Hospital porters strain their backs pushing occupied beds. A hospital group wants a battery-powered bed mover: a machine that one porter runs under the end of a bed, that raises this end and drives the bed along corridors, through lifts and up ramps. The porter guides the bed from its far end, about 2.5 m away, and must be able to drive and stop from there. With a flat battery, staff must still be able to lower the bed and push the mover away. It works indoors, on floors that may be wet from mopping, and is wiped with disinfectant.

| Need | Target or limit |
|---|---|
| Volume; cost | 120 a year; €6,000 each to make, €15,000 for tooling |
| Bed with patient | 500 kg, of which 250 kg on the raised end |
| Bed's cross tube | round, 25 to 50 mm; underside 160 to 190 mm above the floor; raised by 15 mm or more within 20 s |
| Around that tube | frame continues up to 200 mm toward the mover; 600 mm free between the bed's castors; free bearing places 380 to 420 mm apart |
| Supply and drive | 24 V, 800 W; at least 4 km/h |
| Ramp | 1:12, 10 m long, wet: climb and hold |
| Floor | sills of 8 mm; twist of 8 mm across the mover |
| Duty | 1 h of level driving; recharged overnight from 230 V |
| Size | 950 mm long, 800 mm wide; handle 800 to 1,050 mm high |
| Mass | 100 kg at most |
| Push on handle | 300 N toward the bed, empty and braked, without tipping |
| Gaps at the lift's ends of travel | ISO 13854: finger 25 mm, toe 50 mm |

## Design

**1. What the ramp and the bed ask**

Bed and mover weigh 590 kg together, or 5,790 N. A 1:12 ramp takes 480 N of that, and rolling at 2 per cent about 120 N, so the drive must pull 600 N. The raised end weighs 2,450 N, or 1,225 N at each of two bearing places. On a wet floor I count on a friction of 0.3, so the driven tyres must carry at least 2,000 N.

**2. Drive wheels under the bed's weight**

The obvious place for a drive wheel is the column's foot, with rollers in the nose. With the same spacing, that wheel would carry 2,450 × 101/530 + 883 × 337/530 = 1,030 N and need a friction of 0.58. It would slip.

I put the driven axle in the nose, 620 mm from the cover, and the bed's tube at 519 mm. The castors touch the floor at 90 mm. The tyres then carry (2,450 × 429 + 883 × 193)/530 = 2,300 N on the level and an estimated 2,150 N on the ramp. The friction needed is 0.28.

Each 125 mm wheel has its own right-angle gearmotor of 400 W, 16:1:

- Torque: 1.27 × 16 × 0.9 = 18 N m, so the pair pull 576 N without rest and 1,470 N at their 46 N m peak. The ramp lies just above the continuous figure, but lasts about 10 s.
- Speed: 3,000/16 rpm gives 4.4 km/h.
- Spring-applied brakes: 2 × 2 × 16/0.0625 = 1,020 N.

**3. Both tyres on a twisted floor**

Two castors and two fixed wheels would leave one tyre light on an uneven floor. Both gearmotors therefore hang under a 10 mm plate that rocks 1 degree each way about a lengthwise axis. This takes up 516 × tan 1° = 9 mm from castor to castor. Springs would add height and parts. Two shoulder screws in 20 mm holes stop the rocking.

**4. Getting under a tube at 160 mm**

A lifting beam above the wheels would start at the deck's 131 mm and leave 29 mm for beam and cradle. So the deck is only 260 mm wide, and two forks go down beside it. Lowered, their V blocks stand 140 mm high, and 51 mm stay free under the tines.

Each fork is 20 mm S355 plate with a tine 30 mm high. At its root, 1,225 N × 234 mm / 3,000 mm³ = 96 MPa. The forks slide on a crossbar from 368 to 468 mm apart and are clamped by knobs. At the inner stop 25 mm stay free between a fork's sleeve and the column; stops 14 mm shorter would leave 11 mm, which can trap a finger. Motors for this would cost money and save seconds.

**5. The twist in the crossbar**

Each fork twists the bar with 1,225 × 0.349 = 427 N m. In a 25 mm square bar that is 131 MPa in shear, plus 64 MPa in bending at the outer stop, together 236 MPa. Quenched and tempered 42CrMo4 yields at 750 MPa. There is no hole where the bar is twisted, so the forks' inner stops are glued sleeves. Two plates clamp the bar flat against the carriage. The tines point 1 degree upward, which the sleeves' play uses up under load.

**6. Lifting from one side**

The load hangs 407 mm behind the actuator. Slides 250 mm apart take 2,450 × 407/250 = 4,000 N at each level. With friction of 0.25 the lift needs 2,450 + 140 + 2 × 4,000 × 0.25 = 4.6 kN; the bought screw actuator gives 6 kN. It locks itself, and a hexagon key winds it down without power. Its 125 mm take 16 s. PA6 slides run in standard steel channel.

**7. Steering a long bed**

The wheels' 194 mm track gives a couple of 576 × 0.097 = 56 N m. That can't turn a loaded bed. Empty, on a dry floor, the tyres grip for an estimated 18 N m only, which steers the mover while it rolls. A powered steering axis needs height the deck hasn't got, and money. With a bed up, both wheels pull equally and the porter swings the far end, with an estimated 100 N. The joystick steers only while the forks are down.

**8. Standing without a bed**

Castors 516 mm apart carry a bent 10 mm bar that passes under the column. Loaded, each carries 514 N. Turned outward, it touches the floor 163 mm beyond the column's side: 514 × 163/833 = 101 MPa in the bar. A 300 N push at 0.9 m tips with 270 N m; the weight holds with 883 × 0.337 = 298 N m, the centre of mass being an estimate. Beyond that, nose rollers 12 mm off the floor catch the mover.

**9. Power and a stop at 2.5 m**

Two 12 V, 22 Ah lead batteries lie flat, 76 mm high, in foot and deck. At 10 A they last a nominal 2.2 h; the 4 A charger refills them overnight. The handset has a coiled cord that works to 3.1 m. Radio would need its own battery and could not put a plain contact into the stop loop. All stops lie in series, and any break stops drive and lift and applies the brakes. A lever releases both brakes by cable.

Leads run along the side plates through oval grommets and give 2 mm to the rocking cradle.

**Making 120 a year within the cost**

- Frame, cradle, carriage and forks: laser-cut plate, folded sheet and sawn stock, welded. Castings would need patterns. Pivot holes are finished after welding, so that they line up.
- Front cover: ABS, vacuum formed over a one-sided tool. An injection mould this large would use up the tooling budget. The shape must release by its bevel.
- Handset case, lid, holster and fork stops: printed PA12, without tools.
- V blocks and slides: milled from plate.
- Handle: stainless tube, bent and polished, for wiping.
- Bought: gearmotors, wheels, castors, actuator, batteries, charger, controller, contactor, switches.

**Assembly**

1. Weld and coat the frame; screw on the handle.
2. Build the cradle on the bench, lift it in from below, shim it and fit its pivots.
3. Insert the carriage from below, pass the crossbar through the slots, clamp it, glue on the stops and pin in the actuator.
4. Fit side switches, inlet, brake release and joystick.
5. Fit outrigger and front battery.
6. Fit the electrics plate and panel.
7. Fit rear battery, lid and cover.
8. Slide on forks, V blocks and end caps; plug in the handset.

**Service**

- The front cover's four screws open the electrics; the front battery slides out forward.
- The deck lid opens over the rear battery.
- The cord unplugs outside.

**Check against the brief**

| Target | Verdict |
|---|---|
| 120 a year | met by processes without large tools |
| Cost, tooling | not costed; parts and tools must be priced before release; served by laser-cut parts, formed cover, hand-set forks and no steering axis |
| 500 kg, 250 kg raised | met by calculation: tines 96 of 345 MPa, castor bar 101 of 355 MPa, crossbar 236 of 750 MPa, lift 4.6 of 6 kN; proof load to be tested |
| Tube 160 to 190 mm, raised 15 mm | met: passes at 140 mm, carries at about 212 mm after play and twist |
| 20 s | met, 16 s |
| 200 mm overhang | met, 243 mm |
| 600 mm free width | met, 498 mm over the V blocks at the widest setting, 536 mm over the crossbar's end caps |
| Bearing places | met, 368 to 468 mm |
| 24 V, 800 W, 4 km/h | met, 2 × 400 W, 4.4 km/h |
| Wet ramp | to be tested: needs 0.28 of an assumed 0.3; with the V blocks 75 mm further in, the tyres would carry 350 N less and need 0.33, so each fork has only one hole for its V block, which suits every bed in the brief |
| Sills, 8 mm | 12 mm clearance; climbing from rest on a wet floor missed: at a square edge the drive wheels need a friction of 30.6/54.5 = 0.56. Would the buyer accept a run-up, still to be tested? |
| Twist, 8 mm | met, 9 mm |
| 1 h, overnight charge | to be tested |
| Length, width | met without front rollers: 821 × 591 mm; 841 × 686 mm with castors turned out, which leaves 109 mm for the front rollers |
| Handle height | met, 910 mm |
| 100 kg | 90 kg estimated; to be weighed |
| 300 N push | not shown: 270 against 298 N m leaves a tenth, on an estimated centre of mass; to be weighed and tested, with ballast in the column's foot if it falls short |
| ISO 13854 | met only nominally at the slots' ends (25 mm), between sleeves and column (25 mm) and under the forks (51 mm): slots and fork stops must be longer and the lift's lower end higher, by tolerances still to be added up |
| Flat battery | key lowers the bed, lever frees the brakes; the push against the gearmotors is to be measured |
| Guiding from 2.5 m | cord met, 3.1 m; the 100 N at the far end is to be measured |
| Disinfectant | not shown: ABS, printed PA12 and paint to be tried with the hospital's agents |

Weak spots, of which I accept only the third:

- A pull of about 190 N away from the bed lifts the empty mover's nose, and a harder one can drop it on the porter. Two rollers ahead of the castors must catch it; their reach has to be worked out and costs length.
- One fork loaded alone at its outer stop tips the mover sideways at an estimated 1,300 N, little above its 1,225 N share. Both forks must carry, so when one carries without the other, a switch in each V block must stop the lift's rise well below that load, but never its descent. This puts leads on the sliding forks, and the tripping load has to be tested.
- Slopes steeper than 1:12 need a dry floor.
- The underside is open and drains, so the machine has no IP number. Mop water could splash up to the controller and contactor: the column needs a splash guard below them, to be tested on a wet floor.

Open points, which the model below doesn't show yet:

- Front rollers, V block switches, the splash guard, longer slots and fork stops, and a higher lower end of the lift: no release without them.
- Sills: the run-up is tested on the first machine; no release unless it succeeds and the buyer accepts it.

design.py (build123d, millimetres) builds the pieces and their assembly, and ends with product, the parts list, where each made piece names the folder of its shop programs. Its other words: bodies: what moves as one, the first standing still; joins: how the copies of a body hold; joints: a tree, each at 0 in the pose drawn; holds_by: the pair that keeps a setting, or hand, or load; stops: copies that meet at the end of a range; couples: gears, screws, belts and cables; rolls: how it runs on the floor; cables: drawn only; order: each copy with the way it comes from, and how far; show: about six seconds of the product at work; along: threaded on before the wire is fixed; bends: pressed aside as the other moves; carries: the load of its use; yearly: how many are made in a year; spec: the ratings, loads, sizes and flows of such a product; drives: what moves each axis; tools: tool points with their payload; unit: two parts of one bought reducer or screw. Part 1 of 3:

FILE: design.py
"""Battery-powered hospital bed mover: a column on two castors, a low deck, two lifting forks, and two drive wheels under their load.

x runs to the right, y from the front cover toward the bed, z up."""

import math
from collections import namedtuple

from build123d import *


UP, DOWN, RIGHT, LEFT, BACK, FRONT = (0, 0, 1), (0, 0, -1), (1, 0, 0), (-1, 0, 0), (0, 1, 0), (0, -1, 0)
SIDES = (-1, 1)
ON_BASE = (Align.CENTER, Align.CENTER, Align.MIN)

# Stock and fits
SHEET, PLATE, SLAB, THICK, HEAVY = 2, 5, 10, 15, 20
BEND_R = 2
LEAD_IN = 0.5
PRESS = 0.02  # undersize reamers for pins
SHIM = 1  # DIN 988 rings, chosen on assembly to suit the welded frame
SLIP = 0.03  # off a shaft that slides into an H7 bore
PITCH = {3: 0.5, 4: 0.7, 5: 0.8, 6: 1, 8: 1.25, 10: 1.5, 12: 1.75}
CLEARANCE = {3: 3.4, 4: 4.5, 5: 5.5, 6: 6.6, 8: 9, 10: 11, 12: 13}
CLINCH = {3: (4.2, 6.3, 1.5), 4: (5.4, 7.9, 2)}  # self-clinching nuts: hole, body, height

# Frame
HALF = 130
INNER = HALF - PLATE
BASE_Z, DECK_Z, MAST_Z, TOP_Z = 25, 111, 388, 716
BACK_Y, MAST_Y = 138, 200
BROW = 50  # the panel slopes at 45 degrees over this depth
BROW_Z = TOP_Z - BROW
SLOT_W, SLOT_Z = 32, (145, 380)
BRUSH_BACK, BRISTLE_T, BRUSH_LAP = (4, 10), 2, 5  # two strip brushes close each slot from inside
LIP_Z = 645
TRAY_END = 373
LEDGE_W, LEDGE_L, LEDGE_Y, LEDGE_Z, LEDGE_SCREWS = 12, 155, (210, 400), DECK_Z - SHEET - SLAB, (10, 145)
DRAIN_D, DRAIN_X, DRAIN_Y = 8, 108, (215, 355)
FOOT_X, FOOT_Y = 93, (8, 78)  # the front battery slides out between the feet
TAB_Z = 68
BRACKET_L, BRACKET_LEGS, BRACKET_Z = 150, (109, 94), (477, 285)
OVAL, OVAL_X, OVAL_Z = (17, 55), 112, 65  # holes for the leads that run along each side plate
GUIDE_Y, GUIDE_Z, GUIDE_RIM = 48, 125, 5

# Front cover and control panel
COVER_T, COVER_W, COVER_Z = 3, 248, (38, 664)
FIELD_W, FIELD_Z, FIELD_RISE, FIELD_BEVEL = 216, (68, 641), 10, 13
COVER_SCREWS = ((100, 54), (117, BRACKET_Z[0]))
PANEL_W, PANEL_H, WINDOW = COVER_W, 70, (224, 47)
GASKET_T, GASKET_FIT, GASKET_V = 2, 1.5, (-32, PANEL_H / 2)  # closed-cell EPDM under the panel: free, squeezed, and its edges along the slope
DRIP_Z = 655  # the panel's lower edge folds down over the cover, sheds liquid outside it and holds its top
SEAL_H, SEAL_T, SEAL_FIT = 7, 2, 1.2  # closed-cell EPDM in that lap
PANEL_SCREWS = [(x, v) for x in (-114, 0, 114) for v in (-28, 28)]
STOP_AT, HORN_BUTTON_AT, GAUGE_AT, LAMP_AT, KEY_AT, ROCKER_AT = (-97, 2), (-45, 3), (0, -8), (36, -7), (55, 8), (98, 3)
RESET_AT, DOWN_LAMP_AT = (-70, 17.5), (-70, -17.5)
GAUGE_CUT, ROCKER_CUT = (31, 19), (22, 30)
PANEL_HOLE = {8: 8.2, 10: 10.2, 12: 12.2, 16: 16.2, 22: 22.3, 30: 30.5}  # IEC 60947-5-1 from 16 up
KEY_RECESS = {22: (3.2, 24.1), 30: (4.8, 33)}  # IEC 60947-5-1: its width, and the height over hole and recess
PANEL_PITCH = {8: 0.75, 10: 0.75, 12: 1.5, 16: 1, 22: 1.5, 30: 1.5}
JOYSTICK_AT = (57, 88)
EARTH_AT, CORD_SOCKET_AT = (-60, 540), (76, 665)  # x and z on the column's back

# On the column's left side, clear of the bed: y and z
SERVICE_Y = 62
RELEASE_AT, ISOLATOR_AT, INLET_AT = ((SERVICE_Y, z) for z in (330, 450, 585))
RELEASE_CUT, RELEASE_FLANGE = (32.5, 48.5), (42, 76, 3)
RELEASE_HOLES = [(a * 15, b * 31) for a in SIDES for b in SIDES]
INLET_CUT, INLET_HOLES, INLET_FLANGE = (31.5, 27.5), 40, (34, 50, 2)  # a fused IEC 60320 C14 inlet
CRANK_HOLE, CRANK_DROP = 12, 35  # a 6 mm hexagon key winds the lift down through it

# Handle, in its own plane from the tube's ends
HANDLE_D, HANDLE_WALL = 25, 2
SADDLE_D, SADDLE_T = 18, 1.5  # washers that give the round tube a flat seat
HANDLE_X = HALF + SADDLE_T + HANDLE_D / 2
HANDLE_FOOT, HANDLE_LEAN = (70, 622), 12
HANDLE_KNEE, HANDLE_TOP, HANDLE_RISE = 80, 282, 28
KNEE_R, LOOP_R = 40, 80
HANDLE_BOLT, HANDLE_BOLTS, HANDLE_SPOT, HANDLE_PAD_W = 8, (15, 42), (14, 7), 24
STUB_L = HANDLE_KNEE - KNEE_R * math.tan(math.radians(90 - HANDLE_RISE) / 2)
LOOP_TANGENT = LOOP_R / math.tan(math.radians(HANDLE_RISE) / 2)
RISE_L = (HANDLE_TOP - HANDLE_KNEE) / math.sin(math.radians(HANDLE_RISE)) - LOOP_TANGENT - (HANDLE_KNEE - STUB_L)
GRIP_L = 2 * (HANDLE_X + (HANDLE_TOP - HANDLE_KNEE) / math.tan(math.radians(HANDLE_RISE)) - LOOP_TANGENT)

# Outrigger and castors
CASTOR_X, CASTOR_Y, CASTOR_H, CASTOR_D, CASTOR_W, TRAIL = 258, 55, 142, 100, 30, 35
ARM_W, ARM_END, LEG_X, ARM_BEND_R = 50, 277, 147, 12
BOSS_D, BOSS_H = 25, 8
CASTOR_NUT_Z = CASTOR_H + SLAB + BOSS_H
SHELF_HALF, SHELF_END = 102, 150  # the sill runs back under the front battery
OUTRIGGER_SCREWS = ((109, 22), (109, 64))

# Drive: a gearmotor for each wheel, its axle 100 beyond the V blocks, so that the bed's weight gives the grip and holds the castors down
AXLE_Y, WHEEL_X, WHEEL_D, WHEEL_W, TREAD, HUB_L = 620, 97, 125, 50, 10, 40
AXLE_Z, AXLE_D, GEAR_RATIO = WHEEL_D / 2, 20, 16
KEY_W, KEY_L, KEY_SEAT, KEY_HUB = 6, 32, 3.5, 2.8  # DIN 6885: width, length, depth in shaft and hub
GEAR_X, GEAR_CASE = 36, 69
GEAR_SCREWS, GEAR_THREAD_L = [(a * 22, b * 24) for a in SIDES for b in SIDES], 17
GEAR_DOWELS, DOWEL = [(0, b * 24) for b in SIDES], (6, 16)
MOTOR_D, PLANETARY_L, STATOR_L, BRAKE_L, ENCODER_L, SOCKET_L = 64, 42, 88, 26, 14, 6
Lead = namedtuple("Lead", "d socket lane")  # its socket's distance from the axle, and its height along the side plate
MOTOR_LEADS = {"phases": Lead(11, 90, 46), "release": Lead(4, 171, 72), "brake": Lead(4, 184, 64), "encoder": Lead(4.5, 198, 58)}

# Both gearmotors hang in a cradle that rocks about y, so that the tyres share their load on a twisted floor
DRIVE_Z, CRADLE_HALF, CRADLE_Y = AXLE_Z + GEAR_CASE / 2, 69, (399, 684)
PIVOT_Z, PIVOT_LUG_R, END_PLAY = 72, 16, 0.1
SHOULDER_D, SHOULDER_THREAD, SHOULDER_HEAD = 16, (12, 18), (24, 11)  # ISO 7379
REAR_SHOULDER, NOSE_SHOULDER, ROLLER_SHOULDER = 16, 25, 40
BUSH, BUSH_FLANGE = (18, 12), (24, 1)  # ISO 3547, PTFE lined
BULKHEAD_Y, NOSE_Y = (y + s * (SHIM + END_PLAY + BUSH_FLANGE[1]) for s, y in zip(SIDES, CRADLE_Y))  # their faces toward the cradle
ROCK, ROCK_STOP_X, ROCK_HOLE = 1, 57, 20  # degrees each way, 9 from castor to castor; then one of two shoulder screws lands in its hole in the nose plate

# Nose: the lid rises over the wheels at 45 degrees and falls to a round toe. Two rollers catch the mover if it is tipped, and clear a 1:12 ramp
HUMP_Z, HUMP_Y, NOSE_SLOPE, TOE_D = 131, (AXLE_Y - 28, AXLE_Y + 15), 25, 25
NOSE_PLATE_Z, NOSE_SCREW_V = 94, 125  # its upper edge; the lid's last screws, along the slope
ROLLER_D, ROLLER_W, ROLLER_Y, ROLLER_GAP = 60, 32, 745, 12
ROLLER_AT, CHEEK_X, CHEEK_END = (ROLLER_Y, ROLLER_GAP + ROLLER_D / 2), INNER - ROLLER_W - 1, ROLLER_Y + 25

# Lift
BAR, BAR_HALF, BAR_Y, BAR_Z = 25, 263, 170, 318
LIFT = (-118, 7)  # at both ends 25 stay free for a finger between the whole carriage and the slots' ends or the roof, and 50 for a toe under the forks (ISO 13854)
SOCKET, SOCKET_STOCK_WALL, SOCKET_R = 35, 5, 6  # square tube that slides on the crossbar
SOCKET_BORE, SOCKET_BORE_R = 25.4, 1  # a stock one-inch broach
SOCKET_WALL, BAR_PLAY = (SOCKET - SOCKET_BORE) / 2, (SOCKET_BORE - BAR) / 2
END_CAP, END_CAP_R = 30, 4
RAIL, RAIL_Y, RAIL_Z = (50, 25, 5), 108, (150, 590)
CARRIAGE_X, BRIDGE, BAR_SCREW_X = 88, (20, 60), 25
BAR_CLAMP, BAR_CLAMP_X, BAR_CLAMP_HOLES = (40, BRIDGE[1], 12), 62, 38
SLIDE_Z, SLIDE_PIN = (-20, 230), (16, 30)  # above the crossbar
SLIDE, SLIDE_BEVEL = (RAIL[0] - 2 * RAIL[2] - 0.8, 50, INNER - RAIL[2] - CARRIAGE_X - SLAB - SHIM - 0.3), 4
ACTUATOR_Y, ACTUATOR_Z, EYE_Z = 112, 660, 37
CLEVIS_D, CLEVIS_SLOT, CLEVIS_FLOOR, PIN_D, LUG_R = 24, 11.5, 14, 10, 11
BEAM, BEAM_R, BEAM_Y, BEAM_Z = (25, 30, 3), 4, 121.5, 697
BEAM_VENT_X = -60  # in the middle of the front wall, clear of all welds
CRANK_AT = (ACTUATOR_Y, ACTUATOR_Z - CRANK_DROP)

# Forks; y and z from the middle of the sleeve
FORK_X, FORK_T, SLEEVE_L = (-230, 207), 20, 58
FORK_IN, FORK_OUT = 184, BAR_HALF - SLEEVE_L / 2
STOP_X, STOP_BORE, STOP_WALL = (CARRIAGE_X + SLAB, FORK_IN - SLEEVE_L / 2), BAR + 0.3, 1.6  # thin sleeves on the crossbar keep the forks a finger off the deck
TINE_TOP, TINE_H, TINE_END = -120, 30, 425
TINE_SET = 1  # degrees upward: a load turns the sleeve so far in its play, and the tine then lies level
KNEE_Y = (74, 104)  # outside and inside the crank
V_SCREW_Y = 285  # along the tine; further in, the tyres would carry too little for a wet ramp
V_AT, V_DEPTH, V_BLOCK_W, V_BLOCK_H, V_BLOCK_END, V_LEDGE, V_GROOVE = 62, 42, 30, 53, 112, (12, 15), 5  # from its thumb screw

# Electrics
BATTERY, STRIP_T = (167, 181, 76), 2  # both lie flat, one in the column's foot and one in the deck, with a finger's room at each side
BATTERY_Y = (MAST_Y - SHEET - STRIP_T - BATTERY[0] / 2, MAST_Y + STRIP_T + BATTERY[0] / 2)
FLOOR_Z = BASE_Z + SHEET
FENCE, PAD, PAD_SQUEEZE, FRONT_PAD_Y = (60, 15), (110, 100, 8), 2, 85
HOLD_DOWN_SCREWS = [(s * 35, 14) for s in SIDES]
MOUNT_Y, MOUNT_T, MOUNT_HALF, MOUNT_Z = 38, 3, 107, (205, 611)
MOUNT_SCREWS = [(s * 101, z + v) for z in BRACKET_Z for s in SIDES for v in (-62, 62)]
Device = namedtuple("Device", "size at span turn", defaults=[0])  # on the mounting plate, by two ears span apart
CHARGER = Device((150, 68, 34), (12, 572), 162)
TERMINAL_H, STUD_D, STUD_L = 25, 6, 12  # the 70 A studs face the cover, with their seats in one plane
CONTROLLER = Device((130, 80, 32), (18, 255), 142)
CONTACTOR = Device((56, 37, TERMINAL_H), (0, 335), 68)
MAIN_FUSE = Device((24, 56, 26), (-77, 250), 68, 90)
FUSE_BLOCK = Device((44, 26, 24), (-10, 380), 56)
HORN = Device((28, 28, 20), (79, 455), 40, 90)
EAR_T = 2
CONTROLLER_SOCKETS, SOCKET_Z = {"phases": 40, "encoder": 24, "brake": 12}, 15  # sockets to each side of its middle
LIVE, LOAD = ((CONTACTOR.at[0] + s * 17, CONTACTOR.at[1]) for s in SIDES)  # x and z of the contactor's studs
PLUS, MINUS = ((x, 284) for x in (LOAD[0], 62))  # and of the controller's
LINK_W, LINK_T = 15, 3  # copper from load to plus
CABLE_LUG = (12, 1.5, 7.5, 26)  # for 10 mm2: its palm's width and thickness, its barrel, and its length from the stud
GROMMET_D = 20
GROMMETS = {"fuse": (MAIN_FUSE.at[0], 310), "live": (-62, 348), "minus": (MINUS[0], 334), "lift": (80, 412), "mains": (-84, INLET_AT[1])}
BOARD, BOARD_AT, BOARD_T, STANDOFF_L = (150, 100), (-15, 455), 1.6, 10
BOARD_HOLES = [(a * (BOARD[0] / 2 - 5), b * (BOARD[1] / 2 - 5)) for a in SIDES for b in SIDES]
BOARD_PLUGS = {"release": (-58, -42), "controller": (-43, -42), "supply": (5, -41), "lift": (43, -41), "coil": (58, -42),
               "height": (68, -30), "handset": (68, -8), "horn": (68, 14), "panel": (-42, 42), "charger": (-8, 42), "joystick": (14, 42), "key": (44, 41)}

# Corded handset and its holster, high on the column's back
HANDSET, HANDSET_WALL, HANDSET_LID_T, HANDSET_AT = (60, 130, 26), 2.4, 3, (-55, 635)
HANDSET_POSTS = [(a * 23.5, b * 58.5) for a in SIDES for b in SIDES]
HANDSET_STOP_AT, SPEED_AT, HANDSET_HORN_AT = (0, 45), (13, 18), (-13, 18)
ENABLE_AT, HANDSET_GLAND_Z, GLAND_WALL = (-3, 14), 16, 4  # y and z in the side wall; z in the end wall, which is thicker there
HANDSET_BOARD, HANDSET_BOARD_Y, HANDSET_BOARD_Z = (52, 32), -32, 11
HANDSET_BOARD_HOLES = [(s * 21, -8) for s in SIDES]
HANDSET_PLUGS = {"cord": (0, -8), "enable": (-19, 9), "horn": (-9.5, 9), "stop": (0, 9), "speed": (14, 9)}
HOLSTER_H, HOLSTER_BACK, HOLSTER_WALL, HOLSTER_SLOT = 48, 4, 3, 19
HOLSTER_SCREWS = [(s * 20, -4) for s in SIDES]
CORD_D, COIL_D, COIL_PITCH, COIL_Y = 6, 48, 6.2, 167
COILS = ((-20, -14), (36, 27))  # x, and turns down and up: 6.2 m of wire, which work to 3.1 m; the bed's far end is 2.5 m away


# ---------------------------------------------------------------- features that many pieces share

Drilling = namedtuple("Drilling", "at along d depth kind blind sink spot", defaults=("plain", False, 0, None))
Turning = namedtuple("Turning", "outside inside grooves", defaults=((), ()))
Strip = namedtuple("Strip", "path t r")


def facing(at, normal):
    return Plane(at, z_dir=normal).location


def polar(radius, angle):
    return radius * math.cos(math.radians(angle)), radius * math.sin(math.radians(angle))


def pitch_circle(d, count, start=0):
    return [polar(d / 2, start + 360 * k / count) for k in range(count)]


def opposite(way):
    return tuple(-v for v in way)


def drill_all(holes):
    """Blind threads have their core drilled three pitches further; sink is a 90 degree mouth, spot a counterbore."""
    for hole in holes:
        with Locations(facing(hole.at, hole.along)):
            Cylinder(hole.d / 2, hole.depth, align=ON_BASE, mode=Mode.SUBTRACT)
            if hole.kind == "tapped" and hole.blind:
                Cylinder((hole.d - PITCH[hole.d]) / 2, hole.depth + 3 * PITCH[hole.d], align=ON_BASE, mode=Mode.SUBTRACT)
            if hole.sink:
                Cone(hole.sink / 2, 0, hole.sink / 2, align=ON_BASE, mode=Mode.SUBTRACT)
            if hole.spot:
                Cylinder(hole.spot[0] / 2, hole.spot[1], align=ON_BASE, mode=Mode.SUBTRACT)


def through(places, t, d, kind="plain", **more):
    """Holes down through a plate that lies on z = 0."""
    return [Drilling((x, y, t), DOWN, d, t, kind, **more) for x, y in places]


def outline(corners, plane=Plane.XY):
    """A polygon of (x, y) or (x, y, radius) corners."""
    with BuildSketch() as shape:
        Polygon(*[corner[:2] for corner in corners], align=None)
        for x, y, radius in (corner for corner in corners if len(corner) > 2):
            fillet(shape.vertices().sort_by_distance((x, y, 0))[0], radius)
    face = shape.sketch.face()
    return plane * (face if face.normal_at().Z > 0 else -face)


def folded(strip):
    """The section of a bent strip in the YZ plane; its path runs along the middle of the sheet."""
    points = [Vector(*p) for p in strip.path]
    normals = [(b - a).normalized().rotate(Axis.Z, 90) for a, b in zip(points, points[1:])]
    faces = []
    for side in SIDES:
        face = [tuple(points[0] + normals[0] * side * strip.t / 2)[:2]]
        for point, before, after in zip(points[1:], normals, normals[1:]):
            corner = point + (before + after) * (side * strip.t / 2 / (1 + before.dot(after)))
            face.append((corner.X, corner.Y, strip.r + strip.t * (before.cross(after).Z * side < 0)))
        faces.append(face + [tuple(points[-1] + normals[-1] * side * strip.t / 2)[:2]])
    return outline(faces[0] + faces[1][::-1], Plane.YZ)


def sheet_corners(piece):
    return piece.edges().filter_by(GeomType.LINE).filter_by(lambda e: math.isclose(e.length, SHEET))


def stepped(z, *steps, bore=False, edge=LEAD_IN):
    """(radius, z) along a turned face from z on. A step is (diameter, z at its end); every sharp edge is chamfered."""
    points, out = [], -1 if bore else 1
    sizes = [None, *(d for d, _ in steps), None]
    for before, (d, end), after in zip(sizes, steps, sizes[2:]):
        free = [other is None or out * (d - other) > 2 * edge for other in (before, after)]
        points += [(d / 2 - out * edge, z), (d / 2, z + edge)] if free[0] else [(d / 2, z)]
        points += [(d / 2, end - edge), (d / 2 - out * edge, end)] if free[1] else [(d / 2, end)]
        z = end
    return points


def half_section(turning):
    """What is revolved about z. A groove is (diameter, from, to)."""
    inside = turning.inside or [(0, turning.outside[0][1]), (0, turning.outside[-1][1])]
    with BuildSketch(Plane.XZ) as section:
        add(outline([*turning.outside, *inside[::-1]]))
        for d, start, end in turning.grooves:
            with Locations((d / 2, start)):
                Rectangle(d, end - start, align=Align.MIN, mode=Mode.SUBTRACT)
    return section.sketch


def cylinders(z, *steps, mode=Mode.ADD):
    """A stack of rounds along z; a step is (diameter, z at its end)."""
    for d, end in steps:
        with Locations((0, 0, z)):
            Cylinder(d / 2, end - z, align=ON_BASE, mode=mode)
        z = end


def block(size, at=(0, 0, 0), mode=Mode.ADD):
    with Locations(at):
        Box(*size, align=ON_BASE, mode=mode)


def square_tube(w, h, wall, r):
    with BuildSketch() as section:
        RectangleRounded(w, h, r)
        RectangleRounded(w - 2 * wall, h - 2 * wall, r - wall, mode=Mode.SUBTRACT)
    return section.sketch


def circles(places, d, mode=Mode.SUBTRACT):
    with Locations(*places):
        Circle(d / 2, mode=mode)


def keyed_hole(size, at):
    """A panel hole with the recess that keeps a device from turning."""
    width, height = KEY_RECESS[size]
    with BuildSketch() as hole:
        with Locations(at):
            Circle(PANEL_HOLE[size] / 2)
            Rectangle(width, height - PANEL_HOLE[size] / 2, align=(Align.CENTER, Align.MIN))
    return hole.sketch


def oval_holes(y):
    """Through a 2 mm wall whose back stands at y."""
    with BuildSketch(Plane.XZ.offset(-y)) as holes:
        with Locations(*[(s * OVAL_X, OVAL_Z) for s in SIDES]):
            SlotOverall(*OVAL[::-1], rotation=90)
    extrude(holes.sketch, SHEET, mode=Mode.SUBTRACT)


def either_side(at, span, turn=90):
    return [(at[0] + x, at[1] + y) for x, y in pitch_circle(span, 2, turn)]


def turned(turning, holes=()):
    with BuildPart() as piece:
        revolve(half_section(turning))
        drill_all(holes)
    return piece.part


# ---------------------------------------------------------------- frame, covers and handle

SLOPE = Plane((0, BROW / 2, TOP_Z - BROW / 2), x_dir=RIGHT, z_dir=(0, -1, 1))  # on the side plates' edges
PANEL = SLOPE.offset(GASKET_FIT)  # on the panel's face
HANDLE = Plane((0, *HANDLE_FOOT), x_dir=RIGHT, z_dir=(0, -math.cos(math.radians(HANDLE_LEAN)), -math.sin(math.radians(HANDLE_LEAN))))
HANDSET_BACK = Plane((HANDSET_AT[0], BACK_Y + HOLSTER_BACK, HANDSET_AT[1]), x_dir=LEFT, z_dir=BACK)
HANDLE_BOLT_YZ = [tuple(HANDLE.from_local_coords((0, v)))[1:] for v in HANDLE_BOLTS]
HUMP = [(HUMP_Y[0] - HUMP_Z + DECK_Z, DECK_Z), *((y, HUMP_Z) for y in HUMP_Y)]
NOSE = Plane((0, *HUMP[-1]), x_dir=RIGHT, z_dir=(0, *polar(1, 90 - NOSE_SLOPE)))  # on the lid's last slope
TOE_R, HALF_SLOPE = TOE_D / 2 + SHEET, math.tan(math.radians(NOSE_SLOPE) / 2)
NOSE_POINT = (HUMP_Z - BASE_Z) / math.sin(math.radians(NOSE_SLOPE))  # where that slope would meet the side plates' lower edge
TOE_V = NOSE_POINT - TOE_R / HALF_SLOPE
SIDE_HOLES = through([ROLLER_AT], PLATE, SHOULDER_D + 0.1)


def yz(plane, v, height=0):
    """y and z of a point on the middle line of a sloping plane."""
    return tuple(plane.from_local_coords((0, v, height)))[1:]


def side_outline():
    with BuildSketch() as shape:
        add(outline([(0, BASE_Z, 3), (*yz(NOSE, NOSE_POINT), TOE_R), *((y, z, 4) for y, z in HUMP[::-1]), (MAST_Y, DECK_Z, 15), (MAST_Y, MAST_Z, 4),
                     (BACK_Y, MAST_Z, 3), (BACK_Y, TOP_Z, 4), (BROW, TOP_Z, 6), (0, BROW_Z, 6)]))
        with Locations((BAR_Y, sum(SLOT_Z) / 2)):
            RectangleRounded(SLOT_W, SLOT_Z[1] - SLOT_Z[0], 5, mode=Mode.SUBTRACT)
        circles(HANDLE_BOLT_YZ, CLEARANCE[HANDLE_BOLT])
    return shape.sketch


def make_side_plate():
    with BuildPart() as plate:
        extrude(side_outline(), PLATE)
        drill_all(SIDE_HOLES)
    return plate.part


RELEASE_SCREWS, INLET_SCREWS = [(RELEASE_AT[0] + y, RELEASE_AT[1] + z) for y, z in RELEASE_HOLES], either_side(INLET_AT, INLET_HOLES)
SERVICE_HOLES = [*SIDE_HOLES, *through(RELEASE_SCREWS, PLATE, 4, "tapped"), *through(INLET_SCREWS, PLATE, 3, "tapped")]


def make_service_plate():
    """The left side plate."""
    with BuildPart() as plate:
        with BuildSketch():
            add(side_outline())
            for at, size in ((RELEASE_AT, RELEASE_CUT), (INLET_AT, INLET_CUT)):
                with Locations(at):
                    RectangleRounded(*size, 1, mode=Mode.SUBTRACT)
            add(keyed_hole(22, ISOLATOR_AT), mode=Mode.SUBTRACT)
            circles([CRANK_AT], CRANK_HOLE)
        extrude(amount=PLATE)
        drill_all(SERVICE_HOLES)
    return plate.part


SLOPE_SINK = 1.5 * SHEET * math.sqrt(2)  # the shell's middle lies this far under the side plates' edges, measured upright
SHELL = Strip([(BACK_Y - SHEET / 2, MAST_Z - SHEET), (BACK_Y - SHEET / 2, TOP_Z - SHEET / 2), (BROW - SHEET / 2 + SLOPE_SINK, TOP_Z - SHEET / 2),
               (COVER_T + SHEET / 2, BROW_Z + COVER_T + SHEET / 2 - SLOPE_SINK), (COVER_T + SHEET / 2, LIP_Z)], SHEET, BEND_R)
SHELL_HOLES = [*(Drilling(tuple(SLOPE.from_local_coords((x, v, -SHEET))), tuple(-SLOPE.z_dir), CLINCH[3][0], SHEET) for x, v in PANEL_SCREWS),
               *(Drilling((HANDSET_AT[0] - x, BACK_Y, HANDSET_AT[1] + v), FRONT, CLINCH[4][0], SHEET) for x, v in HOLSTER_SCREWS),
               Drilling((EARTH_AT[0], BACK_Y, EARTH_AT[1]), FRONT, 4, SHEET)]


def make_column_shell():
    """Back, top, panel seat and front lip of the column."""
    with BuildPart() as shell:
        extrude(folded(SHELL), INNER, both=True)
        with BuildSketch(SLOPE):
            RectangleRounded(*WINDOW, 6)
        extrude(amount=-3 * SHEET, mode=Mode.SUBTRACT)
        with BuildSketch(Plane.XY.offset(TOP_Z)):
            add(keyed_hole(30, JOYSTICK_AT))
        extrude(amount=-SHEET, mode=Mode.SUBTRACT)
        drill_all([Drilling((CORD_SOCKET_AT[0], BACK_Y, CORD_SOCKET_AT[1]), FRONT, PANEL_HOLE[16], SHEET), *SHELL_HOLES])
    return shell.part


HOUSING = Strip([(MAST_Y - SHEET / 2, BASE_Z), (MAST_Y - SHEET / 2, MAST_Z - SHEET / 2), (BACK_Y, MAST_Z - SHEET / 2)], SHEET, BEND_R)


def make_lift_housing():
    with BuildPart() as housing:
        extrude(folded(HOUSING), INNER, both=True)
        oval_holes(MAST_Y)
    return housing.part


TRAY = Strip([(MAST_Y, BASE_Z + SHEET / 2), (TRAY_END - SHEET / 2, BASE_Z + SHEET / 2), (TRAY_END - SHEET / 2, DECK_Z - SHEET)], SHEET, BEND_R)


def make_battery_tray():  # its end wall reaches the lid and keeps off the wheels' spray
    with BuildPart() as tray:
        extrude(folded(TRAY), INNER, both=True)
        oval_holes(TRAY_END)
        drill_all([Drilling((0, TRAY_END, PIVOT_Z), FRONT, SHOULDER_HEAD[0] + 2, SHEET)])  # for the rear pivot screw
        drill_all([Drilling((s * DRAIN_X, y, FLOOR_Z), DOWN, DRAIN_D, SHEET) for s in SIDES for y in DRAIN_Y])
    return tray.part


def make_battery_fence():
    with BuildPart() as fence:
        with BuildSketch():
            RectangleRounded(*FENCE, 2, align=(Align.CENTER, Align.MIN))
        extrude(amount=PLATE)
    return fence.part


HOLD_DOWN_Y = BATTERY_Y[0] - BATTERY[0] / 2 - STRIP_T - SHEET / 2
HOLD_DOWN_Z = BASE_Z + BATTERY[2] + PAD[2] - PAD_SQUEEZE + SHEET / 2
HOLD_DOWN = Strip([(COVER_T + SHEET, BASE_Z + SHEET / 2), (HOLD_DOWN_Y, BASE_Z + SHEET / 2), (HOLD_DOWN_Y, HOLD_DOWN_Z), (FRONT_PAD_Y + PAD[1] / 2 + 5, HOLD_DOWN_Z)], SHEET, BEND_R)


def make_battery_clamp():
    with BuildPart() as clamp:
        extrude(folded(HOLD_DOWN), PAD[0] / 2, both=True)
        fillet(sheet_corners(clamp), 4)
        drill_all([Drilling((x, y, FLOOR_Z), DOWN, CLEARANCE[5], SHEET) for x, y in HOLD_DOWN_SCREWS])
    return clamp.part


def bush_seat(t):
    return Drilling((0, PIVOT_Z, t), DOWN, BUSH[0], t, "reamed", sink=BUSH[0] + 2 * LEAD_IN)


ROCK_STOPS = [(s * ROCK_STOP_X, PIVOT_Z) for s in SIDES]
ROCK_HOLE_RISE = (ROCK_HOLE - SHOULDER_D) / 2 - polar(ROCK_STOP_X, ROCK)[1]
NOSE_HOLES = [bush_seat(HEAVY), *through([(x, z + ROCK_HOLE_RISE) for x, z in ROCK_STOPS], HEAVY, ROCK_HOLE)]


def make_nose_plate():  # bears the cradle's main pivot; it is heavy so that the tyres grip without a bed
    with BuildPart() as nose:
        with BuildSketch():
            with Locations((0, (BASE_Z + NOSE_PLATE_Z) / 2)):
                Rectangle(2 * INNER, NOSE_PLATE_Z - BASE_Z)
        extrude(amount=HEAVY)
        drill_all(NOSE_HOLES)
    return nose.part


BULKHEAD_HOLES = [bush_seat(SLAB)]


def make_bulkhead():  # bears the cradle's rear pivot; the motors' leads pass its notches
    with BuildPart() as bulkhead:
        with BuildSketch():
            with Locations((0, (BASE_Z + DECK_Z - SHEET) / 2)):
                Rectangle(2 * INNER, DECK_Z - SHEET - BASE_Z)
            with Locations(*[(s * INNER, OVAL_Z) for s in SIDES]):
                RectangleRounded(4 * (INNER - OVAL_X), OVAL[1], 8, mode=Mode.SUBTRACT)
        extrude(amount=SLAB)
        drill_all(BULKHEAD_HOLES)
    return bulkhead.part


CHEEK_HOLES = [*through([ROLLER_AT], THICK, SHOULDER_THREAD[0], "tapped"),
               Drilling((*yz(NOSE, NOSE_SCREW_V, -SHEET), THICK / 2), (*polar(1, -90 - NOSE_SLOPE), 0), 4, 10, "tapped", True)]


def make_roller_cheek():  # takes the thread of a roller's screw, and carries the lid
    under_lid = lambda y: HUMP_Z - (y - HUMP_Y[1]) * math.tan(math.radians(NOSE_SLOPE)) - SHEET / math.cos(math.radians(NOSE_SLOPE))
    root = NOSE_Y + HEAVY
    with BuildPart() as cheek:
        extrude(outline([(root, BASE_Z), (CHEEK_END, BASE_Z, 10), (CHEEK_END, under_lid(CHEEK_END), 5), (root, under_lid(root))]), THICK)
        drill_all(CHEEK_HOLES)
    return cheek.part


def make_toe_bar():
    with BuildPart() as toe:
        Cylinder(TOE_D / 2, 2 * INNER)
    return toe.part


LEDGE_HOLES = [Drilling((0, y, SLAB / 2), DOWN, 4, SLAB, "tapped") for y in LEDGE_SCREWS]


def make_lid_ledge():
    with BuildPart() as ledge:
        Box(LEDGE_W, LEDGE_L, SLAB, align=(Align.CENTER, Align.MIN, Align.CENTER))
        drill_all(LEDGE_HOLES)
    return ledge.part


LID_SCREWS = [*(Pos(s * (INNER - LEDGE_W / 2), y + v, DECK_Z) for y in LEDGE_Y for v in LEDGE_SCREWS for s in SIDES),
              *(NOSE.location * Pos(s * (CHEEK_X - THICK / 2), NOSE_SCREW_V) for s in SIDES)]
LID = Strip([(MAST_Y + 1, DECK_Z - SHEET / 2), *((y, z - SHEET / 2) for y, z in HUMP[:-1]), *(yz(NOSE, v, -SHEET / 2) for v in (HALF_SLOPE * SHEET / 2, TOE_V))], SHEET, BEND_R)


def make_deck_lid():
    with BuildPart() as lid:
        extrude(folded(LID), INNER - 0.5, both=True)
        fillet(sheet_corners(lid), 8)
        with Locations(*LID_SCREWS):
            Hole(CLEARANCE[4] / 2, SHEET)
    return lid.part


def make_battery_pad():
    with BuildPart() as pad:
        with BuildSketch():
            RectangleRounded(*PAD[:2], 3)
        extrude(amount=PAD[2])
    return pad.part


def make_battery_strip():  # just touches the battery, and gives to one that is over size
    with BuildPart() as strip:
        with BuildSketch():
            RectangleRounded(*FENCE, 2, align=(Align.CENTER, Align.MIN))
        extrude(amount=STRIP_T)
    return strip.part


def make_cable_guide():  # keeps the leads off the battery and the carriage
    root, half = INNER - OVAL_X, OVAL[1] / 2 + GUIDE_RIM
    with BuildPart() as guide:
        with BuildSketch():
            add(outline([(root, -half), (root, half), (-root, half, 10), (-root, -half, 10)]))
            SlotOverall(*OVAL[::-1], rotation=90, mode=Mode.SUBTRACT)
        extrude(amount=SHEET)
    return guide.part


def make_lift_rail():  # cold-formed channel, whose R5 inside corners are drawn sharp
    w, h, wall = RAIL
    with BuildPart() as rail:
        with BuildSketch():
            Rectangle(w, h, align=(Align.CENTER, Align.MIN))
            with Locations((0, wall)):
                Rectangle(w - 2 * wall, h, align=(Align.CENTER, Align.MIN), mode=Mode.SUBTRACT)
        extrude(amount=RAIL_Z[1] - RAIL_Z[0])
    return rail.part


FOOT_HOLES = through(OUTRIGGER_SCREWS, SLAB, 8, "tapped")


def make_foot_plate():
    with BuildPart() as foot:
        extrude(outline([(FOOT_X, FOOT_Y[0], 5), (INNER, FOOT_Y[0]), (INNER, FOOT_Y[1]), (FOOT_X, FOOT_Y[1], 5)]), SLAB)
        drill_all(FOOT_HOLES)
    return foot.part


TAB_HOLES = through(COVER_SCREWS[:1], PLATE, 4, "tapped")


def make_cover_tab():
    with BuildPart() as tab:
        extrude(outline([(FOOT_X, BASE_Z), (INNER, BASE_Z), (INNER, TAB_Z), (FOOT_X, TAB_Z, 8)]), PLATE)
        drill_all(TAB_HOLES)
    return tab.part


BRACKET = Strip([(COVER_T + SHEET / 2, INNER - BRACKET_LEGS[0]), (COVER_T + SHEET / 2, SHEET / 2),
                 (MOUNT_Y + SHEET / 2, SHEET / 2), (MOUNT_Y + SHEET / 2, INNER - BRACKET_LEGS[1])], SHEET, BEND_R)
BRACKET_HOLES = [Drilling((0, COVER_T, INNER - COVER_SCREWS[1][0]), BACK, CLINCH[4][0], SHEET),
                 *(Drilling((z - BRACKET_Z[0], MOUNT_Y + SHEET, INNER + x), FRONT, CLINCH[4][0], SHEET) for x, z in MOUNT_SCREWS[:2])]


def make_side_bracket():  # carries the cover in front and the mounting plate behind
    with BuildPart() as bracket:
        extrude(folded(BRACKET), BRACKET_L / 2, both=True)
        drill_all(BRACKET_HOLES)
    return bracket.part


BEAM_VENT = [Drilling((-BEAM[0] / 2, 0, BEAM_VENT_X), RIGHT, 5, BEAM[2])]


def make_actuator_beam():
    with BuildPart() as beam:
        extrude(square_tube(*BEAM, BEAM_R), INNER, both=True)
        drill_all(BEAM_VENT)
    return beam.part


LUG_HOLES = through([(0, 0)], SLAB, PIN_D, "reamed", sink=PIN_D + 2 * LEAD_IN)


def eye_point(angle):
    """How far beyond its pin the flanks of a lug would meet, if they were not rounded about the pin."""
    return LUG_R / math.tan(math.radians(angle) / 2)


def make_actuator_lug():
    top, angle = BEAM_Z - BEAM[1] / 2 - ACTUATOR_Z, 24
    back = (top + eye_point(angle)) * math.tan(math.radians(angle)) - LUG_R
    with BuildPart() as lug:
        extrude(outline([(-LUG_R, -eye_point(angle), LUG_R), (back, top), (-LUG_R, top, 3)]), SLAB)
        drill_all(LUG_HOLES)
    return lug.part


ARM_Z, SILL_Z = CASTOR_H + SLAB / 2, BASE_Z - SLAB / 2
OUTRIGGER = Strip([(-ARM_END, ARM_Z), (-LEG_X, ARM_Z), (-LEG_X, SILL_Z), (LEG_X, SILL_Z), (LEG_X, ARM_Z), (ARM_END, ARM_Z)], SLAB, ARM_BEND_R)
OUTRIGGER_HOLES = [*(Drilling((CASTOR_Y - y, s * x, BASE_Z - SLAB), UP, CLEARANCE[8], SLAB, sink=18) for s in SIDES for x, y in OUTRIGGER_SCREWS),
                   *(Drilling((CASTOR_Y - y, x, BASE_Z), DOWN, 5, SLAB, "tapped") for x, y in HOLD_DOWN_SCREWS)]


def make_outrigger():
    """One bar that passes under the column; its own x points to the front, from the castors' line."""
    with BuildPart() as bar:
        extrude(folded(OUTRIGGER), ARM_W / 2, both=True)
        fillet(bar.edges().filter_by(Axis.Z).filter_by(lambda e: abs(e.center().Y) > CASTOR_X), 15)
        sill = [(ARM_W / 2, -INNER + PLATE), (CASTOR_Y, -INNER + PLATE, 6), (CASTOR_Y, INNER - PLATE, 6), (ARM_W / 2, INNER - PLATE)]
        shelf = [(-ARM_W / 2, -SHELF_HALF), (CASTOR_Y - SHELF_END, -SHELF_HALF, 6), (CASTOR_Y - SHELF_END, SHELF_HALF, 6), (-ARM_W / 2, SHELF_HALF)]
        for corners in (sill, shelf):
            extrude(outline(corners, Plane.XY.offset(BASE_Z - SLAB)), SLAB)
        drill_all([Drilling((0, s * CASTOR_X, CASTOR_H), UP, CLEARANCE[12], SLAB) for s in SIDES])
        drill_all(OUTRIGGER_HOLES)
    return bar.part


BOSS_HOLES = through([(0, 0)], BOSS_H, CLEARANCE[12])


def make_castor_boss():
    with BuildPart() as boss:
        cylinders(0, (BOSS_D, BOSS_H))
        drill_all(BOSS_HOLES)
    return boss.part


COVER_MIDDLE = sum(COVER_Z) / 2
COVER_HOLES = through([(s * x, z - COVER_MIDDLE) for s in SIDES for x, z in COVER_SCREWS], COVER_T, 5)


def cover_form(skin, margin=0, below=0):
    """The rim's plane and the raised field, skin above the forming tool."""
    shift = skin * math.tan(math.atan2(FIELD_RISE, FIELD_BEVEL) / 2)
    width, height = FIELD_W + 2 * shift, FIELD_Z[1] - FIELD_Z[0] + 2 * shift
    with BuildPart() as form:
        block((COVER_W + 2 * margin, COVER_Z[1] - COVER_Z[0] + 2 * margin, skin + below), (0, 0, -below))
        for rise, inset in ((0, 0), (FIELD_RISE, FIELD_BEVEL)):
            with BuildSketch(Plane.XY.offset(skin + rise)):
                with Locations((0, sum(FIELD_Z) / 2 - COVER_MIDDLE)):
                    RectangleRounded(width - 2 * inset, height - 2 * inset, 6 + shift)
        loft(ruled=True)
        fillet(form.edges().group_by(Axis.Z)[-1], 1.5 + skin)
    return form.part


def make_front_cover():
    with BuildPart() as cover:
        add(cover_form(COVER_T))
        add(cover_form(0, 5, 5), mode=Mode.SUBTRACT)
        drill_all(COVER_HOLES)
    return cover.part


DRIP_Y = -SEAL_FIT - SHEET / 2
PANEL_FOLD = Strip([(DRIP_Y, DRIP_Z), (DRIP_Y, BROW_Z + DRIP_Y + (GASKET_FIT - SHEET / 2) * math.sqrt(2)), yz(PANEL, PANEL_H / 2, -SHEET / 2)], SHEET, BEND_R)


def make_control_panel():
    with BuildPart() as panel:
        extrude(folded(PANEL_FOLD), PANEL_W / 2, both=True)
        fillet(sheet_corners(panel), 3)
        with BuildSketch(PANEL):
            for places, d in ((PANEL_SCREWS, CLEARANCE[3]), ([HORN_BUTTON_AT], PANEL_HOLE[16]), ([RESET_AT, DOWN_LAMP_AT, LAMP_AT], PANEL_HOLE[8])):
                circles(places, d, Mode.ADD)
            add([keyed_hole(22, at) for at in (STOP_AT, KEY_AT)])
            for at, size in ((GAUGE_AT, GAUGE_CUT), (ROCKER_AT, ROCKER_CUT)):
                with Locations(at):
                    Rectangle(*size)
        extrude(amount=-SHEET, mode=Mode.SUBTRACT)
    return panel.part


def make_panel_gasket():  # reaches from side plate to side plate
    with BuildPart() as gasket:
        with BuildSketch():
            with Locations((0, sum(GASKET_V) / 2)):
                RectangleRounded(2 * INNER, GASKET_V[1] - GASKET_V[0], 1)
            RectangleRounded(*WINDOW, 6, mode=Mode.SUBTRACT)
            circles(PANEL_SCREWS, CLEARANCE[3])
        extrude(amount=GASKET_T)
    return gasket.part


def make_cover_seal():  # presses the cover's top against the shell's lip
    with BuildPart() as seal:
        with BuildSketch():
            RectangleRounded(PANEL_W - 2, SEAL_H, 1, align=(Align.CENTER, Align.MIN))
        extrude(amount=SEAL_T)
    return seal.part


HANDLE_HOLES = [Drilling((s * HANDLE_X + way * HANDLE_D / 2, v, 0), (-way, 0, 0), d, HANDLE_D / 2)  # the screws' heads pass the outer wall
                for s in SIDES for v in HANDLE_BOLTS for way, d in ((s, HANDLE_SPOT[0]), (-s, CLEARANCE[HANDLE_BOLT]))]


def make_handle():
    with BuildPart() as handle:
        with BuildLine() as path:
            run = Line((-HANDLE_X, 0), (-HANDLE_X, STUB_L))
            for radius, angle, length in ((KNEE_R, 90 - HANDLE_RISE, RISE_L), (LOOP_R, HANDLE_RISE - 180, GRIP_L),
                                          (LOOP_R, HANDLE_RISE - 180, RISE_L), (KNEE_R, 90 - HANDLE_RISE, STUB_L)):
                bend = JernArc(run @ 1, run % 1, radius, angle)
                run = Line(bend @ 1, bend @ 1 + bend % 1 * length)
        with BuildSketch(Plane((-HANDLE_X, 0, 0), x_dir=UP, z_dir=BACK)):
            Circle(HANDLE_D / 2)
            Circle(HANDLE_D / 2 - HANDLE_WALL, mode=Mode.SUBTRACT)
        sweep(path=path.wire())
        drill_all(HANDLE_HOLES)
    return handle.part


PLUG_D = HANDLE_D - 2 * HANDLE_WALL - 0.2
PLUG = Turning(stepped(-4, (HANDLE_D, 0), (PLUG_D, STUB_L - 3), edge=1))
PLUG_HOLES = [Drilling((PLUG_D / 2, 0, v), LEFT, CLEARANCE[HANDLE_BOLT], PLUG_D, spot=HANDLE_SPOT) for v in HANDLE_BOLTS]


def make_handle_plug():
    return turned(PLUG, PLUG_HOLES)


HANDLE_PAD_HOLES = through([(0, v) for v in HANDLE_BOLTS], SLAB, HANDLE_BOLT, "tapped")


def make_handle_pad():
    with BuildPart() as pad:
        with BuildSketch():
            with Locations((0, sum(HANDLE_BOLTS) / 2)):
                SlotCenterToCenter(HANDLE_BOLTS[1] - HANDLE_BOLTS[0], HANDLE_PAD_W, rotation=90)
        extrude(amount=SLAB)
        drill_all(HANDLE_PAD_HOLES)
    return pad.part


# ---------------------------------------------------------------- drive

DRIVE_SCREWS, DRIVE_DOWELS = ([(s * GEAR_X + x, AXLE_Y + y) for s in SIDES for x, y in places] for places in (GEAR_SCREWS, GEAR_DOWELS))
DRIVE_PLATE_HOLES = [*through(DRIVE_SCREWS, SLAB, CLEARANCE[8]),
                     *(Drilling((x, y, 0), UP, DOWEL[0], SLAB, "reamed", sink=DOWEL[0] + 2 * LEAD_IN) for x, y in DRIVE_DOWELS)]


def make_drive_plate():
    """The cradle's back: the gearmotors bear on its underside."""
    near, far = CRADLE_Y[0], CRADLE_Y[1] - HEAVY / 2
    with BuildPart() as plate:
        with BuildSketch():
            with Locations((0, (near + far) / 2)):
                RectangleRounded(2 * CRADLE_HALF, far - near, 3)
        extrude(amount=SLAB)
        drill_all(DRIVE_PLATE_HOLES)
    return plate.part


REAR_LUG_HOLES = through([(0, PIVOT_Z)], THICK, SHOULDER_THREAD[0], "tapped")
NOSE_LUG_HOLES = through([(0, PIVOT_Z), *ROCK_STOPS], HEAVY, SHOULDER_THREAD[0], "tapped")


def cradle_lug(top, bottom, t, holes):
    """Hangs under the drive plate; top and bottom are half its widths."""
    low = PIVOT_Z - PIVOT_LUG_R
    with BuildPart() as lug:
        extrude(outline([(-top, DRIVE_Z), (-bottom, low, 10), (bottom, low, 10), (top, DRIVE_Z)]), t)
        drill_all(holes)
    return lug.part


def make_rear_lug():
    return cradle_lug(CRADLE_HALF - 20, PIVOT_LUG_R, THICK, REAR_LUG_HOLES)


def make_nose_lug():
    return cradle_lug(CRADLE_HALF, CRADLE_HALF, HEAVY, NOSE_LUG_HOLES)


AXLE_WASHER_T = 5
AXLE_WASHER = Turning(stepped(0, (28, AXLE_WASHER_T)))
AXLE_WASHER_HOLES = through([(0, 0)], AXLE_WASHER_T, CLEARANCE[6], sink=13.5)


def make_axle_washer():
    return turned(AXLE_WASHER, AXLE_WASHER_HOLES)


# ---------------------------------------------------------------- lift and forks

BRIDGE_FRONT = -BAR / 2 - BRIDGE[0]
RAIL_OFF, EYE_OFF = RAIL_Y - BAR_Y, ACTUATOR_Y - BAR_Y
CARRIAGE_HOLES = through([(RAIL_OFF, z) for z in SLIDE_Z], SLAB, SLIDE_PIN[0], "reamed", sink=SLIDE_PIN[0] + 2 * LEAD_IN)


def make_carriage_plate():  # behind the slots it is no taller than the bridge, and ends in a shelf for the crossbar
    front, back, top, foot, edge = RAIL_OFF - 26, RAIL_OFF + 23, SLIDE_Z[1] + 20, SLIDE_Z[0] - 22, BRIDGE[1] / 2
    throat = -BAR / 2 - LEAD_IN
    with BuildPart() as plate:
        with BuildSketch():
            add(outline([(front, foot, 12), (RAIL_OFF + 15, foot, 20), (BRIDGE_FRONT, -edge, 10), (BAR / 2, -edge, 8), (BAR / 2, -BAR / 2, 1), (throat, -BAR / 2, 1),
                         (throat, edge, 1), (back, edge, 6), (back, top, 12), (front + 8, top, 12), (front, 40, 50)]))
        extrude(amount=SLAB)
        drill_all(CARRIAGE_HOLES)
    return plate.part


EYE_HOLES = through([(EYE_OFF, EYE_Z)], SLAB, PIN_D, "reamed", sink=PIN_D + 2 * LEAD_IN)


def make_carriage_lug():
    front, angle = EYE_OFF - LUG_R, 48
    point = EYE_Z + eye_point(angle)
    shoulder = point - (BRIDGE_FRONT - front) / math.tan(math.radians(angle))
    with BuildPart() as lug:
        extrude(outline([(BRIDGE_FRONT, -BRIDGE[1] / 2), (BRIDGE_FRONT, shoulder), (front, point, LUG_R), (front, 10, 30), (BRIDGE_FRONT - 8, -BRIDGE[1] / 2, 5)]), SLAB)
        drill_all(EYE_HOLES)
    return lug.part


BAR_CLAMP_SCREWS = [at for s in SIDES for at in either_side((s * BAR_CLAMP_X, 0), BAR_CLAMP_HOLES)]

BRIDGE_HOLES = [*(Drilling((BRIDGE_FRONT, z, x), RIGHT, CLEARANCE[10], BRIDGE[0]) for x, z in BAR_CLAMP_SCREWS),
                Drilling((BRIDGE_FRONT, 0, BAR_SCREW_X), RIGHT, CLEARANCE[5], BRIDGE[0])]


def make_carriage_bridge():  # the crossbar is clamped flat against its back, without play
    with BuildPart() as bridge:
        with BuildSketch():
            with Locations((BRIDGE_FRONT + BRIDGE[0] / 2, 0)):
                Rectangle(*BRIDGE)
        extrude(amount=CARRIAGE_X, both=True)
        drill_all(BRIDGE_HOLES)
    return bridge.part


BAR_CLAMP_THREADS = through(either_side((0, 0), BAR_CLAMP_HOLES), BAR_CLAMP[2], 10, "tapped")


def make_crossbar_clamp():
    with BuildPart() as clamp:
        with BuildSketch():
            RectangleRounded(*BAR_CLAMP[:2], 6)
        extrude(amount=BAR_CLAMP[2])
        drill_all(BAR_CLAMP_THREADS)
    return clamp.part


SLIDE_HOLES = through([(0, 0)], SLIDE[2], SLIDE_PIN[0] - 2 * PRESS, "reamed", sink=SLIDE_PIN[0] + 2 * LEAD_IN)
SLIDE_CORNER = 3


def make_slide_block():
    with BuildPart() as slide:
        with BuildSketch():
            RectangleRounded(*SLIDE[:2], SLIDE_CORNER)
        extrude(amount=SLIDE[2])
        for x in (-SLIDE[0] / 2, SLIDE[0] / 2):  # bevels clear the rail's inside corners
            extrude(outline([(x + dx, SLIDE[2] + dz) for dx, dz in pitch_circle(2 * SLIDE_BEVEL, 4)], Plane.XZ), SLIDE[1], both=True, mode=Mode.SUBTRACT)
        drill_all(SLIDE_HOLES)
    return slide.part


CLEVIS_PIN = Turning(stepped(-3, (15, 0), (PIN_D - 0.05, CLEVIS_D + 4)), grooves=[(8, CLEVIS_D + 0.2, CLEVIS_D + 1.25)])  # groove for DIN 6799 8


def make_clevis_pin():
    return turned(CLEVIS_PIN)


BAR_R = 1.5
CROSSBAR_HOLES = [Drilling((-BAR / 2, 0, BAR_SCREW_X), RIGHT, 5, 12, "tapped", True),  # centres it; between the clamps it carries no torque
                  *(Drilling((0, 0, s * BAR_HALF), (0, 0, -s), 5, 14, "tapped", True) for s in SIDES)]


def make_crossbar():
    """Bought quenched and tempered, 750 MPa at yield: the rated load asks 240, and no hole lies where it is twisted."""
    with BuildPart() as bar:
        with BuildSketch():
            RectangleRounded(BAR, BAR, BAR_R)
        extrude(amount=BAR_HALF, both=True)
        drill_all(CROSSBAR_HOLES)
    return bar.part


def make_fork_stop():
    with BuildPart() as stop:
        extrude(square_tube(STOP_BORE + 2 * STOP_WALL, STOP_BORE + 2 * STOP_WALL, STOP_WALL, BAR_R + STOP_WALL), STOP_X[1] - STOP_X[0])
    return stop.part


END_CAP_HOLES = through([(0, 0)], PLATE, CLEARANCE[5], sink=11.2)


def make_end_cap():
    with BuildPart() as cap:
        with BuildSketch():
            RectangleRounded(END_CAP, END_CAP, END_CAP_R)
        extrude(amount=PLATE)
        drill_all(END_CAP_HOLES)
    return cap.part


FORK_SLEEVE_HOLES = [Drilling((0, SOCKET / 2, 0), FRONT, 5, SOCKET_WALL, "tapped")]


def make_fork_sleeve():
    with BuildPart() as sleeve:
        with BuildSketch():
            RectangleRounded(SOCKET, SOCKET, SOCKET_R)
            RectangleRounded(SOCKET_BORE, SOCKET_BORE, SOCKET_BORE_R, mode=Mode.SUBTRACT)
        extrude(amount=SLEEVE_L / 2, both=True)
        drill_all(FORK_SLEEVE_HOLES)
    return sleeve.part


TINE = Plane(Rot(0, 0, TINE_SET) * Pos(0, TINE_TOP))  # on its upper edge
FORK_HOLES = [Drilling(tuple(TINE.from_local_coords((V_SCREW_Y, 0, FORK_T / 2))), tuple(-TINE.y_dir), 8, 16, "tapped", True)]


def make_fork():
    """Its head cradles the sleeve from below and behind."""
    half = SOCKET / 2
    tine = [(*tuple(TINE.from_local_coords((y, z)))[:2], r) for y, z, r in ((KNEE_Y[0], -TINE_H, 25), (TINE_END, -TINE_H, 12), (TINE_END, 0, 3), (KNEE_Y[1], 0, 20))]
    with BuildPart() as fork:
        extrude(outline([(-half + 2, -half), (-half + 2, -half - 8, 6), *tine,
                         (half + 14, -half, 40), (half + 12, half - 4, 8), (half, half - 4), (half, -half, SOCKET_R - 0.5)]), FORK_T)
        drill_all(FORK_HOLES)
    return fork.part


V_BLOCK_PROFILE = [(-V_LEDGE[0], -V_GROOVE), (V_BLOCK_END, -V_GROOVE), (V_BLOCK_END, V_BLOCK_H, 3), (V_AT + V_DEPTH, V_BLOCK_H, 3),
                   (V_AT, V_BLOCK_H - V_DEPTH, 6), (V_AT - V_DEPTH, V_BLOCK_H, 3), (V_LEDGE[0], V_BLOCK_H, 3),
                   (V_LEDGE[0], V_LEDGE[1], 4.5), (-V_LEDGE[0], V_LEDGE[1], 3)]
V_GROOVE_W = FORK_T + 1.5  # takes the thickest plate of EN 10029 class A, plated
V_BLOCK_HOLES = [Drilling((0, 0, V_BLOCK_W / 2), BACK, CLEARANCE[8], V_LEDGE[1])]


def make_v_block():
    """A 90 degree V for bed frame tubes of 25 to 50; its groove straddles the tine."""
    with BuildPart() as v_block:
        extrude(outline(V_BLOCK_PROFILE), V_BLOCK_W)
        block((3 * V_BLOCK_END, V_GROOVE, V_GROOVE_W), (0, -V_GROOVE / 2, (V_BLOCK_W - V_GROOVE_W) / 2), Mode.SUBTRACT)
        drill_all(V_BLOCK_HOLES)
    return v_block.part


# ---------------------------------------------------------------- electrics and handset

DEVICE_SCREWS = [at for device in (CHARGER, CONTROLLER, CONTACTOR, MAIN_FUSE, FUSE_BLOCK, HORN) for at in either_side(device.at, device.span, device.turn)]
STANDOFFS = [(BOARD_AT[0] + x, BOARD_AT[1] + y) for x, y in BOARD_HOLES]
STANDOFF_D = 4.2
MOUNT_HOLES = [*through(DEVICE_SCREWS, MOUNT_T, CLINCH[4][0]), *through(STANDOFFS, MOUNT_T, STANDOFF_D)]


def make_mounting_plate():
    with BuildPart() as plate:
        with BuildSketch():
            with Locations((0, sum(MOUNT_Z) / 2)):
                RectangleRounded(2 * MOUNT_HALF, MOUNT_Z[1] - MOUNT_Z[0], 5)
            circles(MOUNT_SCREWS, CLEARANCE[4])
            circles(GROMMETS.values(), GROMMET_D)
        extrude(amount=MOUNT_T)
        drill_all(MOUNT_HOLES)
    return plate.part


def make_main_link():
    """45 mm2 of tinned copper."""
    span = LOAD[1] - PLUS[1]
    with BuildPart() as link:
        with BuildSketch():
            with Locations((0, span / 2)):
                SlotCenterToCenter(span, LINK_W, rotation=90)
            circles([(0, 0), (0, span)], CLEARANCE[STUD_D])
        extrude(amount=LINK_T)
    return link.part


BOARD_HOLE_D = 3.2


def bare_board(size, holes):
    with BuildPart() as board:
        with BuildSketch():
            Rectangle(*size)
            circles(holes, BOARD_HOLE_D)
        extrude(amount=BOARD_T)
    return board.part


def make_control_board():
    return bare_board(BOARD, BOARD_HOLES)


def make_handset_board():
    return bare_board(HANDSET_BOARD, HANDSET_BOARD_HOLES)


HANDSET_R, PILOT_D = 9, 2.3
HANDSET_BOSSES = [(x, y + HANDSET_BOARD_Y) for x, y in HANDSET_BOARD_HOLES]


def make_handset_case():
    width, length, depth = HANDSET
    with BuildPart() as case:
        with BuildSketch():
            RectangleRounded(width, length, HANDSET_R)
        extrude(amount=depth)
        fillet(case.edges().group_by(Axis.Z)[0], 3)
        with BuildSketch(Plane.XY.offset(HANDSET_WALL)):
            RectangleRounded(width - 2 * HANDSET_WALL, length - 2 * HANDSET_WALL, HANDSET_R - HANDSET_WALL)
        extrude(amount=depth, mode=Mode.SUBTRACT)
        for places, top in ((HANDSET_POSTS, depth), (HANDSET_BOSSES, HANDSET_BOARD_Z)):
            with Locations(*[(x, y, HANDSET_WALL) for x, y in places]):
                Cylinder(4, top - HANDSET_WALL, align=ON_BASE)
            drill_all([Drilling((x, y, top), DOWN, PILOT_D, min(top - 2, 10)) for x, y in places])
        block((2 * HANDSET_POSTS[-1][0] - 6, GLAND_WALL, depth - HANDSET_WALL), (0, (GLAND_WALL - length) / 2, HANDSET_WALL))
        drill_all([Drilling((-width / 2, *ENABLE_AT), RIGHT, PANEL_HOLE[16], HANDSET_WALL), Drilling((0, -length / 2, HANDSET_GLAND_Z), BACK, PANEL_HOLE[12], GLAND_WALL)])
    return case.part


def make_handset_lid():
    with BuildPart() as lid:
        with BuildSketch():
            RectangleRounded(*HANDSET[:2], HANDSET_R)
        extrude(amount=HANDSET_LID_T)
        fillet(lid.edges().group_by(Axis.Z)[-1], 2)
        drill_all([*through(HANDSET_POSTS, HANDSET_LID_T, CLEARANCE[3]), *through([SPEED_AT], HANDSET_LID_T, PANEL_HOLE[10]),
                   *through([HANDSET_STOP_AT, HANDSET_HORN_AT], HANDSET_LID_T, PANEL_HOLE[16])])
    return lid.part
